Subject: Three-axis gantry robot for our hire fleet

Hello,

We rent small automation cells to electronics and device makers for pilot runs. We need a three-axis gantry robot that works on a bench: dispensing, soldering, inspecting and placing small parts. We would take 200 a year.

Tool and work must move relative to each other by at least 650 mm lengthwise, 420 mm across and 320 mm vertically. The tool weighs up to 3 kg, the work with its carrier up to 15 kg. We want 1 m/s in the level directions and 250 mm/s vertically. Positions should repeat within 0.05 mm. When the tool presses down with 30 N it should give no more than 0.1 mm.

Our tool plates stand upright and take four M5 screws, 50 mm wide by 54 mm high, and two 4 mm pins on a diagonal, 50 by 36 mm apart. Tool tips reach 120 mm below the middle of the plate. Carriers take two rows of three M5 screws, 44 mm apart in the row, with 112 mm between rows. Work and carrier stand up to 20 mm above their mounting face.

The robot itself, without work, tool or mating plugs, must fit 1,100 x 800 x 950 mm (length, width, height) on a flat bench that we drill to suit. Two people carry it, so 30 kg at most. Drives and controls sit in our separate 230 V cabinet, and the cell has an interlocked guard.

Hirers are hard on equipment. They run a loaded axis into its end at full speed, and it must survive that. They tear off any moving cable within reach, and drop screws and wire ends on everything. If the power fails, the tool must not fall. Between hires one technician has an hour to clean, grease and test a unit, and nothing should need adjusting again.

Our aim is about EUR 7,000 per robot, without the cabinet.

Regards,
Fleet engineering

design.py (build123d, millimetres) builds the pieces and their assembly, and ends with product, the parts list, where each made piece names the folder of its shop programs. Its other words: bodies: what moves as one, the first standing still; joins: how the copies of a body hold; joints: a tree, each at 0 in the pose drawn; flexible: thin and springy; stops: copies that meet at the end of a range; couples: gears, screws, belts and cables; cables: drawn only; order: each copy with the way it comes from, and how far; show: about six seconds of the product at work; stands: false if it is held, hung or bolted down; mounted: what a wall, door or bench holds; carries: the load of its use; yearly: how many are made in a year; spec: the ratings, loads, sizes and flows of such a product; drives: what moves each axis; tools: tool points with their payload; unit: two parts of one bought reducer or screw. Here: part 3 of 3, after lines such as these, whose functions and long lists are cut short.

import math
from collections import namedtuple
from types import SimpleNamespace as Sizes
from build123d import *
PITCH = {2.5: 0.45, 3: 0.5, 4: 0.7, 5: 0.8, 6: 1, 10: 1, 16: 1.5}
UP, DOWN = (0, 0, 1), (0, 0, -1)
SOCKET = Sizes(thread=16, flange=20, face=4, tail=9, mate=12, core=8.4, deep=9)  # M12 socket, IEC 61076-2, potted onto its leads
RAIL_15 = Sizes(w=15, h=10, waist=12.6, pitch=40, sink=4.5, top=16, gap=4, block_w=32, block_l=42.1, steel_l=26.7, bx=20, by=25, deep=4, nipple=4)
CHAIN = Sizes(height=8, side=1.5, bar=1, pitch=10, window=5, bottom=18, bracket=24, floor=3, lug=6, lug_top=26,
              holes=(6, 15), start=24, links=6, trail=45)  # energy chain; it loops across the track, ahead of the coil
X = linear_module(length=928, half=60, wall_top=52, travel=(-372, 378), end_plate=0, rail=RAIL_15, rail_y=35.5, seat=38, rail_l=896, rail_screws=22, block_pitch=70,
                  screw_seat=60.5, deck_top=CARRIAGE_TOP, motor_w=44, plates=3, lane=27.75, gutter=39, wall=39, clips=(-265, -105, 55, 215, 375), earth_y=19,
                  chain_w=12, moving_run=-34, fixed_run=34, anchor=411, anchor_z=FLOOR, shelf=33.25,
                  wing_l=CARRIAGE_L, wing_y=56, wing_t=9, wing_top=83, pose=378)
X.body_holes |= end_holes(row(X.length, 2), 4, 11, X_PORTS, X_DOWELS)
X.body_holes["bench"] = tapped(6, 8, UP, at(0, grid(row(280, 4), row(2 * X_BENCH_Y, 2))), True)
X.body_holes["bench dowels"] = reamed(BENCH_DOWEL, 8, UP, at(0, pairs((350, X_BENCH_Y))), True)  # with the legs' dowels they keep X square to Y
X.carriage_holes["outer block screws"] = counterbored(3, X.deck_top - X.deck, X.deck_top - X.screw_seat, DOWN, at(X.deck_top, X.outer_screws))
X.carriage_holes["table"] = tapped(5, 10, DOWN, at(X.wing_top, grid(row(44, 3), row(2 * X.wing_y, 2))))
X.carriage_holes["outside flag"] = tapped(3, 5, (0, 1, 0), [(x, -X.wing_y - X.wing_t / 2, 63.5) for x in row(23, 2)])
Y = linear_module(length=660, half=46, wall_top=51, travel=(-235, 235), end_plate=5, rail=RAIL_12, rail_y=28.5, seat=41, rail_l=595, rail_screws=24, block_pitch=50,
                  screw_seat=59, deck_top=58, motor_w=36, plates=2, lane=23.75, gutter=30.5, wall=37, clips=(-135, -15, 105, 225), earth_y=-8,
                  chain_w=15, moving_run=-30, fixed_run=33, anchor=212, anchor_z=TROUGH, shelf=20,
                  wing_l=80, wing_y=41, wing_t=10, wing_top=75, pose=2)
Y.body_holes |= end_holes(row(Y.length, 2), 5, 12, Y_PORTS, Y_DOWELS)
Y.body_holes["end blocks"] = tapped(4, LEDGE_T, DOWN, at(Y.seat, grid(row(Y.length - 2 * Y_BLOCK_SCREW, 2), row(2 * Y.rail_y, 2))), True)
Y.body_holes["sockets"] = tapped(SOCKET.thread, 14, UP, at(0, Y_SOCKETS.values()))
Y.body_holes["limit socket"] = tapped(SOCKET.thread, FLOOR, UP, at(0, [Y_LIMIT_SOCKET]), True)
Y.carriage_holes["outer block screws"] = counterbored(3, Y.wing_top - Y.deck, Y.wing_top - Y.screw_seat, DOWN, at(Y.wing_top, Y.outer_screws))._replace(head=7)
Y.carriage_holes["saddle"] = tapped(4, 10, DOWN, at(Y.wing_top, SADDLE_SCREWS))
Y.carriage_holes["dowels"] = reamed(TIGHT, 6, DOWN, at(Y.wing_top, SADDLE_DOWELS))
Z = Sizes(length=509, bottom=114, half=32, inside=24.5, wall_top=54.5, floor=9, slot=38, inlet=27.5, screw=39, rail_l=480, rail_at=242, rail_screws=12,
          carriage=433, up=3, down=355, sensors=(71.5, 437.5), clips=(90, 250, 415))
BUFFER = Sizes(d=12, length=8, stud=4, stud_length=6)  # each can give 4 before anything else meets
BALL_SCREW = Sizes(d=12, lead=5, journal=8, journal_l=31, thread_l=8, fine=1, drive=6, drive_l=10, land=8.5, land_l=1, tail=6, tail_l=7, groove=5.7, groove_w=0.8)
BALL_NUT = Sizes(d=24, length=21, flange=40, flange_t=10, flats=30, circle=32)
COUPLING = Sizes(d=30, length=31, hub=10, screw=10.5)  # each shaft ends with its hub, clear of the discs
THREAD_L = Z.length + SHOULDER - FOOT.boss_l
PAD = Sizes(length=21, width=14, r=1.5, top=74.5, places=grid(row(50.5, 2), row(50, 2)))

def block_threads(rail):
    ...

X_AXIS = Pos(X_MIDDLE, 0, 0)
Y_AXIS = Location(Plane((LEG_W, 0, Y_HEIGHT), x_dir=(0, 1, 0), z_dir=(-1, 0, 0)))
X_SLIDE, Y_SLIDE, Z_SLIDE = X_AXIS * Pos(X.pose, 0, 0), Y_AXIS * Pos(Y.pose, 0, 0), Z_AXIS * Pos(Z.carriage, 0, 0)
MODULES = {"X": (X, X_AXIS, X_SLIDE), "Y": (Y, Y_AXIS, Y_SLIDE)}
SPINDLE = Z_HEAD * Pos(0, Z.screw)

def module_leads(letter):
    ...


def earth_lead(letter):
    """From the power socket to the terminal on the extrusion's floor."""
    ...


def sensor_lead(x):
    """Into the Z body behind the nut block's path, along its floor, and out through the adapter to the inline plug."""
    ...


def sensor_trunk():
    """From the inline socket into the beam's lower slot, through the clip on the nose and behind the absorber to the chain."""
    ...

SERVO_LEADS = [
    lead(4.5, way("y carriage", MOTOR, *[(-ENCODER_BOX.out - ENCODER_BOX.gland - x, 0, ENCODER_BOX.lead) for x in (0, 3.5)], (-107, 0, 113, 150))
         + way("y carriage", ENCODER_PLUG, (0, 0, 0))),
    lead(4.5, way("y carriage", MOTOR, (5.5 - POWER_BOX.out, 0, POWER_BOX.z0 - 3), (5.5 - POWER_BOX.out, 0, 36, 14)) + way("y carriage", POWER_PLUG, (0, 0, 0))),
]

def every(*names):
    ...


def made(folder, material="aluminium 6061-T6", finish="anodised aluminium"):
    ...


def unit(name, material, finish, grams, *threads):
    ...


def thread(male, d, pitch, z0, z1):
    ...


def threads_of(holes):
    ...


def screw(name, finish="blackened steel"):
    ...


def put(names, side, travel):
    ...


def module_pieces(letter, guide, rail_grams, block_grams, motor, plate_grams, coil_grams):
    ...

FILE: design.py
def module_order(letter, along, up, run_on):
    """Fills a module's extrusion. The carriage is aligned and screwed to its blocks on the rails; each magnet plate goes in afterwards, with the coil pushed clear."""
    def all_of(*names):
        return every(*[f"{letter} {name}" for name in names])

    m, back, down, across = MODULES[letter][0], -Vector(along), -Vector(up), Vector(up).cross(Vector(along))
    track, count = [], len(m.plate_holes)
    for k, plate in enumerate(all_of("magnet plate")):
        parked = m.travel[0] if k == m.plates - 1 else m.travel[1]
        aside = {"aside": dict.fromkeys(all_of(*SLIDE_PIECES), list(Vector(along) * (parked - m.pose)))} if parked != m.pose else {}
        track += [put([plate], up, 60) | aside, put(all_of("track screw")[k * count:(k + 1) * count], up, 60) | aside]
    return [
        put(all_of("end dowel")[:2], back, 15), put(all_of("end dowel")[2:], along, 15),
        put(all_of("lock washer"), up, 60), put(all_of("earth lug"), along, 20), put(all_of("earth screw"), up, 60),
        {"put": all_of("wire clip"), "path": [list(across * 25), list(Vector(up) * 70)]},
        {"put": all_of("scale"), "path": [list(across * -10), list(Vector(up) * 40)]},
        put(all_of("rail"), up, 30), put(all_of("rail screw"), up, 30),
        *[step for k, board in enumerate(all_of("limit board")) for step in (
            {"group": board, "steps": [{"put": [board]}, put(all_of("interrupter")[2 * k:2 * k + 2], up, 15)]},
            {"put": [f"@{board}"], "path": [list(Vector(up) * 5), list(across * 25), list(Vector(up) * 70)]})],
        {"put": all_of("board screw"), "path": [list(Vector(up) * 10), list(across * 2), list(Vector(up) * 60)]}, put(all_of("guide block"), along, run_on),
        {"group": f"{letter} slide", "steps": [
            {"put": all_of("carriage")}, put(all_of("coil unit"), down, 30), put(all_of("coil screw"), up, 50),
            *[put([piece], side, 70) for name in ("absorber", "absorber nut") for piece, side in zip(all_of(name), (back, along))],
            put(all_of("read head"), down, 30), put(all_of("head screw"), up, 40), put(all_of("head plug", "coil plug"), -across, 15),
            {"group": f"{letter} tow", "steps": [{"put": all_of("flag")}, put(all_of("chain moving end"), -across, 15), put(all_of("tow screw"), -across, 20)]},
            put([f"@{letter} tow"], -across, 50), put(all_of("flag screw"), along, 40)]},
        put([f"@{letter} slide"], along, run_on), put(all_of("block screw"), up, 40), *track,
        put(all_of("chain bend"), back, m.length / 2), put(all_of("chain fixed end"), along, m.length / 2 + CHAIN.trail), put(all_of("anchor screw"), down, 30),
    ]


PROFILE, STAINLESS = "aluminium 6063-T6", ("stainless steel 304", "stainless steel")
DOWEL = {"bought": "ISO2338 4x10"}
SMALL_CLIP = unit("self-adhesive flat-cable clip 8 x 8", "PA6", "black plastic", 0.15)
SOCKET_THREAD = thread(True, SOCKET.thread, PITCH[SOCKET.thread], 0, -SOCKET.tail)
SERVO_NAME = "AC servo motor 200 W, 200 V, 0.64 N m, 3000 rpm, with 24 V brake, 17-bit encoder, leads and plugs"
SCREW_NAME = f"ball screw and nut 12 x 5, C7, thread {THREAD_L - BALL_SCREW.land_l} long, ends machined"
INLINE_NAME = "keyed wire-to-wire connector pair, 4 pins, 2 mm pitch, 100 V, 2 A, self-adhesive foot"
THRUST_NAME = "angular contact ball bearing 708, 8 x 22 x 7"  # a pair, back to back; their grooves are drawn symmetric
Z_GUIDE = f"profile rail with two carriages, miniature 15, {Z.rail_l} long, 4.61 kN"
FRONT, BACK, NEAR, FAR = (-1, 0, 0), (1, 0, 0), (0, -1, 0), (0, 1, 0)
SLIDE_PIECES = ("carriage", "guide block", "block screw", "coil unit", "coil screw", "coil plug", "absorber", "absorber nut", "flag", "flag screw", "chain moving end", "tow screw",
                "read head", "head screw", "head plug")
X_RANGE, Y_RANGE, Z_RANGE = [x - X.pose for x in X.travel], [y - Y.pose for y in Y.travel], [-Z.down, Z.up]
TOOL_POINT, TABLE_POINT = list((Z_SLIDE * Pos(0, 0, PAD.top)).position), list((X_SLIDE * Pos(0, 0, X.wing_top)).position)

product = {
    "name": "Three-axis fixed-bridge gantry robot",
    "yearly": 200,
    "pieces": {
        **module_pieces("X", f"profile rail with two carriages, miniature 15, {X.rail_l} long, 4.61 kN", 950, 59, "iron-core linear motor 80 N, 240 N peak, 230 V, 1.2 A, with thermistor", 690, 780),
        **module_pieces("Y", f"profile rail with two long carriages, miniature 12, {Y.rail_l} long, 3.72 kN, static 5.88 kN", 387, 54, "iron-core linear motor 58 N, 174 N peak, 230 V, 1.2 A, with thermistor", 550, 620),
        "X base": made("x_base", PROFILE),
        "X front cap": made("x_front_cap"),
        "X rear cap": made("x_rear_cap"),
        "Near leg": made("near_leg"),
        "Far leg": made("far_leg"),
        "Y beam": made("y_beam", PROFILE),
        "Y end block": made("y_end_block"),
        "Saddle plate": made("saddle_plate"),
        "Adapter plate": made("adapter_plate"),
        "Z body": made("z_body", PROFILE),
        "Z cover": made("z_cover", PROFILE),
        "Motor housing": made("motor_housing"),
        "Bottom cap": made("bottom_cap"),
        "Nut block": made("nut_block"),
        "Z carriage": made("z_carriage"),
        "Orange cap": made("orange_cap", "acetal (POM)", "#f26a1b plastic"),
        "Z flag": made("z_flag", *STAINLESS),
        "Sensor bracket": made("sensor_bracket", *STAINLESS),
        "Bearing retainer": made("bearing_retainer", "structural steel S355", "blackened steel"),
        "Spacer": made("spacer", "steel C45", "blackened steel"),
        "Lock nut": made("lock_nut", "steel C45", "blackened steel"),
        "Z rail": unit(Z_GUIDE, "bearing steel", "ground steel", 510),
        "Z guide block": unit(Z_GUIDE, "bearing steel", "ground steel", 59, *threads_of(block_threads(RAIL_15))),
        "Ball screw": unit(SCREW_NAME, "bearing steel", "bright steel", 410, thread(True, BALL_SCREW.d, BALL_SCREW.lead, 0, BALL_SCREW.land_l - THREAD_L),
                           thread(True, BALL_SCREW.journal, BALL_SCREW.fine, BALL_SCREW.journal_l, BALL_SCREW.journal_l - BALL_SCREW.thread_l)),
        "Ball nut": unit(SCREW_NAME, "bearing steel", "grey steel", 120, thread(False, BALL_SCREW.d, BALL_SCREW.lead, BALL_NUT.flange_t, -BALL_NUT.length)),
        "Fixed bearing outer ring": unit(THRUST_NAME, "bearing steel", "ground steel", 7),
        "Fixed bearing inner ring": unit(THRUST_NAME, "bearing steel", "ground steel", 5),
        "Floating bearing outer ring": {"bought": "BEARING 696"},
        "Floating bearing inner ring": {"bought": "BEARING 696"},
        "Circlip": unit("shaft circlip DIN 471 6 x 0.7, groove 5.7 x 0.8", "spring steel", "blackened spring steel", 0.14) | {"flexible": True},
        "Coupling": unit(f"double disc coupling {COUPLING.d} x {COUPLING.length}, clamp hubs, bores 6 and 14, 4 N m", "aluminium", "aluminium", 48),
        "Servo case": unit(SERVO_NAME, "aluminium", "#202022 paint", 1520),
        "Servo shaft": unit(SERVO_NAME, "steel", "bright steel", 60),
        "Encoder plug": unit(SERVO_NAME, "PA6", "black plastic", 14),
        "Motor plug": unit(SERVO_NAME, "PA6", "black plastic", 6),
        "Z sensor": unit("slotted photo sensor 24 V, T shape, 5 mm slot, normally closed", "PBT", "#9a9a98 plastic", 6),
        "Z buffer": unit("polyurethane buffer 12 x 8, 90 Shore A, with one stud M4 x 6", "TPU", "black rubber", 2.5, thread(True, BUFFER.stud, PITCH[BUFFER.stud], 0, -BUFFER.stud_length)),
        "Inlet bush": unit("sleeve grommet for a 5 mm hole, 5 x 3 x 4.5", "rubber EPDM", "black rubber", 0.1),
        "Outlet bush": unit("sleeve grommet for a 5 mm hole, 5 x 3 x 9", "rubber EPDM", "black rubber", 0.15),
        "Z wire clip": SMALL_CLIP,
        "Trunk clip": unit("self-adhesive cable clip 8 x 8 for 2.2 mm", "PA6", "black plastic", 0.2),
        "Inline socket": unit(INLINE_NAME, "PA6", "black plastic", 1.2),
        "Inline plug": unit(INLINE_NAME, "PA6", "black plastic", 1),
        "Signal socket": unit("panel socket M12, 8 pins, 30 V, 2 A, screw-in M16 x 1.5, potted onto a screened chain cable", "brass", "nickel", 22, SOCKET_THREAD),
        "Limit socket": unit("panel socket M12, 12 pins, 30 V, 1.5 A, screw-in M16 x 1.5, potted onto two 4-core ribbons with keyed plugs", "brass", "nickel", 22, SOCKET_THREAD),
        "Power socket": unit("panel socket M12 M-coded, male, 5 pins and earth, 630 V, 8 A, screw-in M16 x 1.5, potted onto a screened chain cable and an earth lead",
                             "brass", "nickel", 22, SOCKET_THREAD),
        "Sensor socket": unit("panel socket M12, 4 pins, 250 V, 4 A, screw-in M16 x 1.5, potted onto a screened chain cable", "brass", "nickel", 21, SOCKET_THREAD),
        "Slot nut": unit("square nut DIN 562 M3", "steel", "zinc steel", 0.3, thread(False, 3, PITCH[3], 0, -1.8)),  # thin, to fit the slot; two carry a 6 g sensor
        "X cap screw": screw("ISO4762 M4x16"),
        "X rail screw": screw("ISO4762 M3x12"),
        "X block screw": screw("ISO4762 M3x10"),
        "X anchor screw": screw("ISO4762 M3x8"),
        "Y anchor screw": screw("ISO4762 M3x20"),
        "Leg screw": screw("ISO4762 M5x16"),
        "End block screw": screw("ISO4762 M4x12"),
        "Y rail screw": screw("ISO4762 M3x10"),
        "Y block screw": screw("ISO4762 M3x8"),  # engages 3: the blocks are sold tapped 3.5 deep
        "Saddle screw": screw("ISO4762 M4x12"),
        "Adapter screw": screw("ISO10642 M4x12"),
        "Z body screw": screw("ISO4762 M5x14"),
        "Z rail screw": screw("ISO4762 M3x10"),
        "Housing screw": screw("ISO4762 M3x16"),
        "Retainer screw": screw("ISO10642 M3x25"),
        "Bottom cap screw": screw("ISO10642 M3x12"),
        "Cover set screw": screw("ISO4026 M3x8"),
        "Nut set screw": screw("ISO4026 M3x3"),
        "Motor screw": screw("ISO4762 M5x20"),
        "Sensor screw": screw("ISO7380 M3x8", "stainless steel"),
        "Flange screw": screw("ISO4762 M4x16"),
        "Z block screw": screw("ISO4762 M3x10"),
        "Z carriage screw": screw("ISO10642 M3x8"),
        "Orange cap screw": screw("ISO7380 M3x8", "stainless steel"),
        **dict.fromkeys(("Saddle dowel", "Lap dowel", "Adapter dowel", "Z end dowel", "Z carriage dowel"), DOWEL),
    },
    "bodies": {
        "frame": every("X base", "Near leg", "Far leg", "Y beam"),
        "x carriage": every(*[f"X {name}" for name in SLIDE_PIECES]),
        "y carriage": every(*[f"Y {name}" for name in SLIDE_PIECES], "Saddle plate", "Saddle dowel", "Saddle screw", "Lap dowel", "Adapter plate", "Adapter screw", "Adapter dowel",
                            "Z body screw", "Z body", "Z cover", "Cover set screw", "Z rail", "Z rail screw", "Z end dowel", "Motor housing", "Housing screw",
                            "Bearing retainer", "Retainer screw", "Fixed bearing outer ring", "Bottom cap", "Bottom cap screw", "Floating bearing outer ring", "Z buffer",
                            "Servo case", "Encoder plug", "Motor plug", "Motor screw", "Sensor bracket", "Z sensor", "Sensor screw", "Slot nut", "Inlet bush", "Outlet bush",
                            "Z wire clip", "Trunk clip", "Inline socket", "Inline plug"),
        "x chain": every("X chain bend"),
        "y chain": every("Y chain bend"),
        "z spindle": every("Ball screw", "Fixed bearing inner ring", "Floating bearing inner ring", "Circlip", "Spacer", "Lock nut", "Nut set screw", "Coupling", "Servo shaft"),
        "z carriage": every("Nut block", "Ball nut", "Flange screw", "Z guide block", "Z block screw", "Z carriage", "Z carriage dowel", "Z carriage screw",
                            "Orange cap", "Z flag", "Orange cap screw"),
    },

    "joins": [
        *[[pin, host, "press"] for name, host in (("X end dowel", "X base-1"), ("Y end dowel", "Y beam-1"), ("Z end dowel", "Z body-1"), ("Saddle dowel", "Y carriage-1"),
                                                  ("Lap dowel", "Saddle plate-1"), ("Adapter dowel", "Adapter plate-1"), ("Z carriage dowel", "Nut block-1")) for pin in every(name)],
        *[[fork, f"{letter} limit board-{k // 2 + 1}", "solder"] for letter in MODULES for k, fork in enumerate(every(f"{letter} interrupter"))],
        ["X scale-1", "X base-1", "glue"], ["Y scale-1", "Y beam-1", "glue"],
        *[[clip, host, "glue"] for clips, host in ((every("X wire clip"), "X base-1"), (every("Y wire clip"), "Y beam-1"), (every("Z wire clip"), "Z body-1")) for clip in clips],
        ["Trunk clip-1", "Y carriage-1", "glue"], ["Inline socket-1", "Adapter plate-1", "glue"],  # each glue join is a self-adhesive back
        *[[bush, "Z body-1", "press"] for bush in every("Inlet bush", "Outlet bush")],
        ["Coupling-1", "Ball screw-1", "clamp"], ["Coupling-1", "Servo shaft-1", "clamp"], ["Circlip-1", "Ball screw-1", "snap"],
        ["Floating bearing inner ring-1", "Ball screw-1", "press"],
    ],
    "joints": [
        {"name": "x", "type": "slide", "on": "frame", "moves": "x carriage", "at": list((X_SLIDE * Pos(0, 0, X.deck)).position), "axis": [1, 0, 0], "range": X_RANGE},
        {"name": "y", "type": "slide", "on": "frame", "moves": "y carriage", "at": list((Y_SLIDE * Pos(0, 0, Y.deck)).position), "axis": [0, 1, 0], "range": Y_RANGE},
        {"name": "z", "type": "slide", "on": "y carriage", "moves": "z carriage", "at": list((Z_SLIDE * Pos(0, 0, Z.screw)).position), "axis": [0, 0, 1], "range": Z_RANGE},
        {"name": "z spindle", "type": "hinge", "on": "y carriage", "moves": "z spindle", "at": list(SPINDLE.position), "axis": [0, 0, 1]},
        {"name": "x chain", "type": "slide", "on": "frame", "moves": "x chain", "at": list((X_AXIS * Pos(X.bend, 0, X.chain_z)).position), "axis": [1, 0, 0], "range": [x / 2 for x in X_RANGE]},
        {"name": "y chain", "type": "slide", "on": "frame", "moves": "y chain", "at": list((Y_AXIS * Pos(Y.bend, 0, Y.chain_z)).position), "axis": [0, 1, 0], "range": [y / 2 for y in Y_RANGE]},
    ],
    "stops": [  # Z has two buffers at each end; one is named
        *[{"joint": "x", "at": x - X.pose, "between": list(pair)} for x, *pair in zip(X.contact, every("X absorber"), every("X front cap", "X rear cap"))],
        *[{"joint": "y", "at": y - Y.pose, "between": list(pair)} for y, *pair in zip(Y.contact, every("Y absorber"), every("Y end block"))],
        {"joint": "z", "at": Z_RANGE[0], "between": ["Nut block-1", "Z buffer-1"]}, {"joint": "z", "at": Z_RANGE[1], "between": ["Ball nut-1", "Z buffer-3"]},
    ],
    "couples": [
        {"follows": "z spindle", "drive": "z", "ratio": -360 / BALL_SCREW.lead, "between": ["Ball screw-1", "Ball nut-1"], "unit": True},
        {"follows": "x chain", "drive": "x", "ratio": 0.5, "cable": True},
        {"follows": "y chain", "drive": "y", "ratio": 0.5, "cable": True},
    ],
    "drives": [  # a coil runs over all the plates of its track; one is named
        {"joint": "x", "by": ["X magnet plate-3", "X coil unit-1"], "rated": 80, "peak": 240, "speed": 1000},
        {"joint": "y", "by": ["Y magnet plate-2", "Y coil unit-1"], "rated": 58, "peak": 174, "speed": 1000},
        {"joint": "z", "by": ["Servo case-1", "Servo shaft-1"], "rated": 680, "peak": 2040, "speed": 250, "brake": True},  # 0.64 N m on a 5 mm lead at 85%; the peak is the motor's own, and the cabinet must cap it at the rated torque
    ],
    "tools": [{"on": "Z carriage-1", "at": TOOL_POINT, "payload_kg": 3}, {"on": "X carriage-1", "at": TABLE_POINT, "payload_kg": 15}],
    # The cabinet, which is left out, holds a 10 A breaker, three current-limited drives on 230 V, a fused 24 V 2 A supply and the safety relay.
    # The slots and carriages can pinch, so the robot runs inside a guard. Its switch and the stop button give a category 1 stop: the drives brake at peak force
    # (X within 35 mm, Y within 32), and 0.2 s later the relay drops Z's brake and opens the drives' mains contactor. Without power the drives short the coils.
    # The first fork of a limit board trips 41.5 before the absorber touches, and the drive brakes to 0.15 m/s; the second, 40 further on, stops it.
    # If all that fails, a 15 J absorber takes the loaded carriage from 1 m/s: 8.4 J on X, 5.4 J on Y.
    # X and Y coil units: three phases, earth and thermistor from their drives, 1.2 A, 3.6 A peak; power socket, 300 V chain cable with an earthed screen, coil plug.
    # Earth: X base and Y beam by their earth screws, each carriage by its cable's earth core and screen, 1 mm2 together, the Z module by the servo's.
    # X and Y read heads: 5 V, 0.15 A from the drive's encoder port; signal socket, 8-core chain cable, head plug. Home is the scale's index next to a limit.
    # X and Y limit boards: 5 V, 25 mA each; their open drains sink the drive's slow-down and limit inputs, 24 V, 5 mA; limit socket, then a 4-core ribbon to each board's keyed socket.
    # Z motor, 1.6 A, where its drive caps it, and its brake, 24 V 0.3 A from the relay: the lower lead and its plug. Z encoder, 5 V: the upper lead and its plug.
    # Their extension cables and carrier come with the cabinet, and fasten to the side slots of Z body and Y beam.
    # Z sensors: 24 V, 35 mA each, to the Z drive's limit inputs; the inline plug, then a cable through Y's chain to the sensor socket.
    "cables": [*SERVO_LEADS, *module_leads("X"), *module_leads("Y"), *map(earth_lead, MODULES), *map(sensor_lead, Z.sensors), sensor_trunk()],
    "order": [  # leads are laid before each cover goes on, and screws get threadlocker; neither is a step here
        {"put": ["X base-1"]},
        *module_order("X", BACK, UP, 180),
        put(["X front cap-1"], FRONT, 40), put(every("X cap screw")[:4], FRONT, 30),
        {"group": "rear cap", "steps": [{"put": ["X rear cap-1"]}, put(["Signal socket-1", "Power socket-1", "Limit socket-1"], BACK, 30)]},
        put(["@rear cap"], BACK, 40), put(every("X cap screw")[4:], BACK, 30),
        put(["X cover-1"], UP, 30), put(every("X cover screw"), UP, 20),
        {"group": "bridge", "steps": [
            {"put": ["Y beam-1"]},
            *module_order("Y", FAR, FRONT, 420),
            put(["Signal socket-2", "Power socket-2", "Limit socket-2", "Sensor socket-1"], BACK, 30),
            put(["Trunk clip-1"], FAR, 15), put(every("Y end block"), FRONT, 40), put(every("End block screw"), FRONT, 40),
            put(["Y cover-1"], FRONT, 30), put(every("Y cover screw"), FRONT, 20),
            put(["Near leg-1"], NEAR, 20), put(every("Leg screw")[:4], NEAR, 30), put(["Far leg-1"], FAR, 20), put(every("Leg screw")[4:], FAR, 30)]},
        put(["@bridge"], UP, 100),
        put(every("Saddle dowel"), FRONT, 15), put(["Saddle plate-1"], FRONT, 20), put(every("Saddle screw"), FRONT, 25),
        put(every("Lap dowel"), FRONT, 15), put(["Adapter plate-1"], FRONT, 25), put(every("Adapter screw"), FRONT, 20), put(every("Adapter dowel"), FRONT, 15),
        {"group": "Z module", "steps": [
            {"put": ["Z body-1"]}, put(every("Z end dowel")[:2], DOWN, 15), put(every("Z end dowel")[2:], UP, 15),
            put(every("Slot nut")[:2], DOWN, 100), put(every("Slot nut")[2:], UP, 100), put(every("Inlet bush"), NEAR, 15),
            put(["Outlet bush-1"], BACK, 15), {"put": every("Z wire clip"), "path": [[0, 10, 0], [-60, 0, 0]]},
            put(["Z rail-1"], FRONT, 60), put(every("Z rail screw"), FRONT, 60), put(every("Z guide block"), UP, 170),
            put(["Nut block-1"], FRONT, 50), put(every("Z block screw"), FRONT, 45),
            {"group": "spindle", "steps": [
                {"put": ["Ball screw-1", "Ball nut-1"]},
                put(every("Floating bearing outer ring", "Floating bearing inner ring"), DOWN, 15), put(["Circlip-1"], DOWN, 10), put(["Spacer-1"], UP, 50)]},
            put(["@spindle"], UP, 520), put(every("Flange screw"), UP, 30),
            {"group": "housing", "steps": [
                {"put": ["Motor housing-1"]},
                *[put(list(rings), UP, 80) for rings in zip(every("Fixed bearing outer ring"), every("Fixed bearing inner ring"))],
                put(["Bearing retainer-1"], UP, 70), put(every("Retainer screw"), DOWN, 30), put(every("Z buffer")[2:], DOWN, 15)]},
            put(["@housing"], UP, 60), put(every("Housing screw"), UP, 65),
            {"group": "lock nut", "steps": [{"put": ["Lock nut-1"]}, put(["Nut set screw-1"], BACK, 10), put(["Nut set screw-2"], FAR, 10)]},
            put(["Spacer-2"], UP, 70), put(["@lock nut"], UP, 70),
            put(["Coupling-1"], UP, 60), put(every("Servo case", "Servo shaft", "Encoder plug", "Motor plug"), UP, 40), put(every("Motor screw"), UP, 180),
            put(every("Z carriage dowel"), FRONT, 15), put(["Z carriage-1"], FRONT, 20), put(every("Z carriage screw"), FRONT, 30),
            put(["Z cover-1"], DOWN, 520),
            {"group": "bottom cap", "steps": [{"put": ["Bottom cap-1"]}, put(every("Z buffer")[:2], UP, 25)]},
            put(["@bottom cap"], DOWN, 30), put(every("Bottom cap screw"), DOWN, 20), put(every("Cover set screw"), FAR, 20),
            put(["Orange cap-1"], FRONT, 25), put(["Z flag-1"], NEAR, 20), put(every("Orange cap screw")[:2], NEAR, 20), put(every("Orange cap screw")[2:], FAR, 20),
            put(every("Sensor bracket"), BACK, 60), put(every("Z sensor"), BACK, 60), put(every("Sensor screw"), NEAR, 25)]},
        put(["@Z module"], FRONT, 30), put(every("Z body screw"), BACK, 30), put(every("Inline socket", "Inline plug"), BACK, 30),
    ],
    "show": [
        {"move": {"x": -730, "y": 190, "z": -30}, "seconds": 1.2},
        {"move": {"x": -350, "y": 45, "z": -180}, "seconds": 1},
        {"move": {"z": -350}, "seconds": 1.1},
        {"move": {"z": -290}, "seconds": 0.4},
        {"move": {"x": -280, "y": -45}, "seconds": 0.4},
        {"move": {"z": -350}, "seconds": 0.4},
        {"move": {"y": -200, "z": -175}, "seconds": 1.1},
        {"move": {"x": 0, "y": 0, "z": 0}, "seconds": 1.1},
    ],
    "carries": [{"on": ["Z carriage-1"], "newtons": 30}, {"on": ["X carriage-1"], "newtons": 150}],
    "stands": False,
    "mounted": ["X base-1", "Near leg-1", "Far leg-1"],  # screwed to one bench, which is left out with its screws
    "spec": {"grams": 27000, "size": [965, 684, 825]},
}
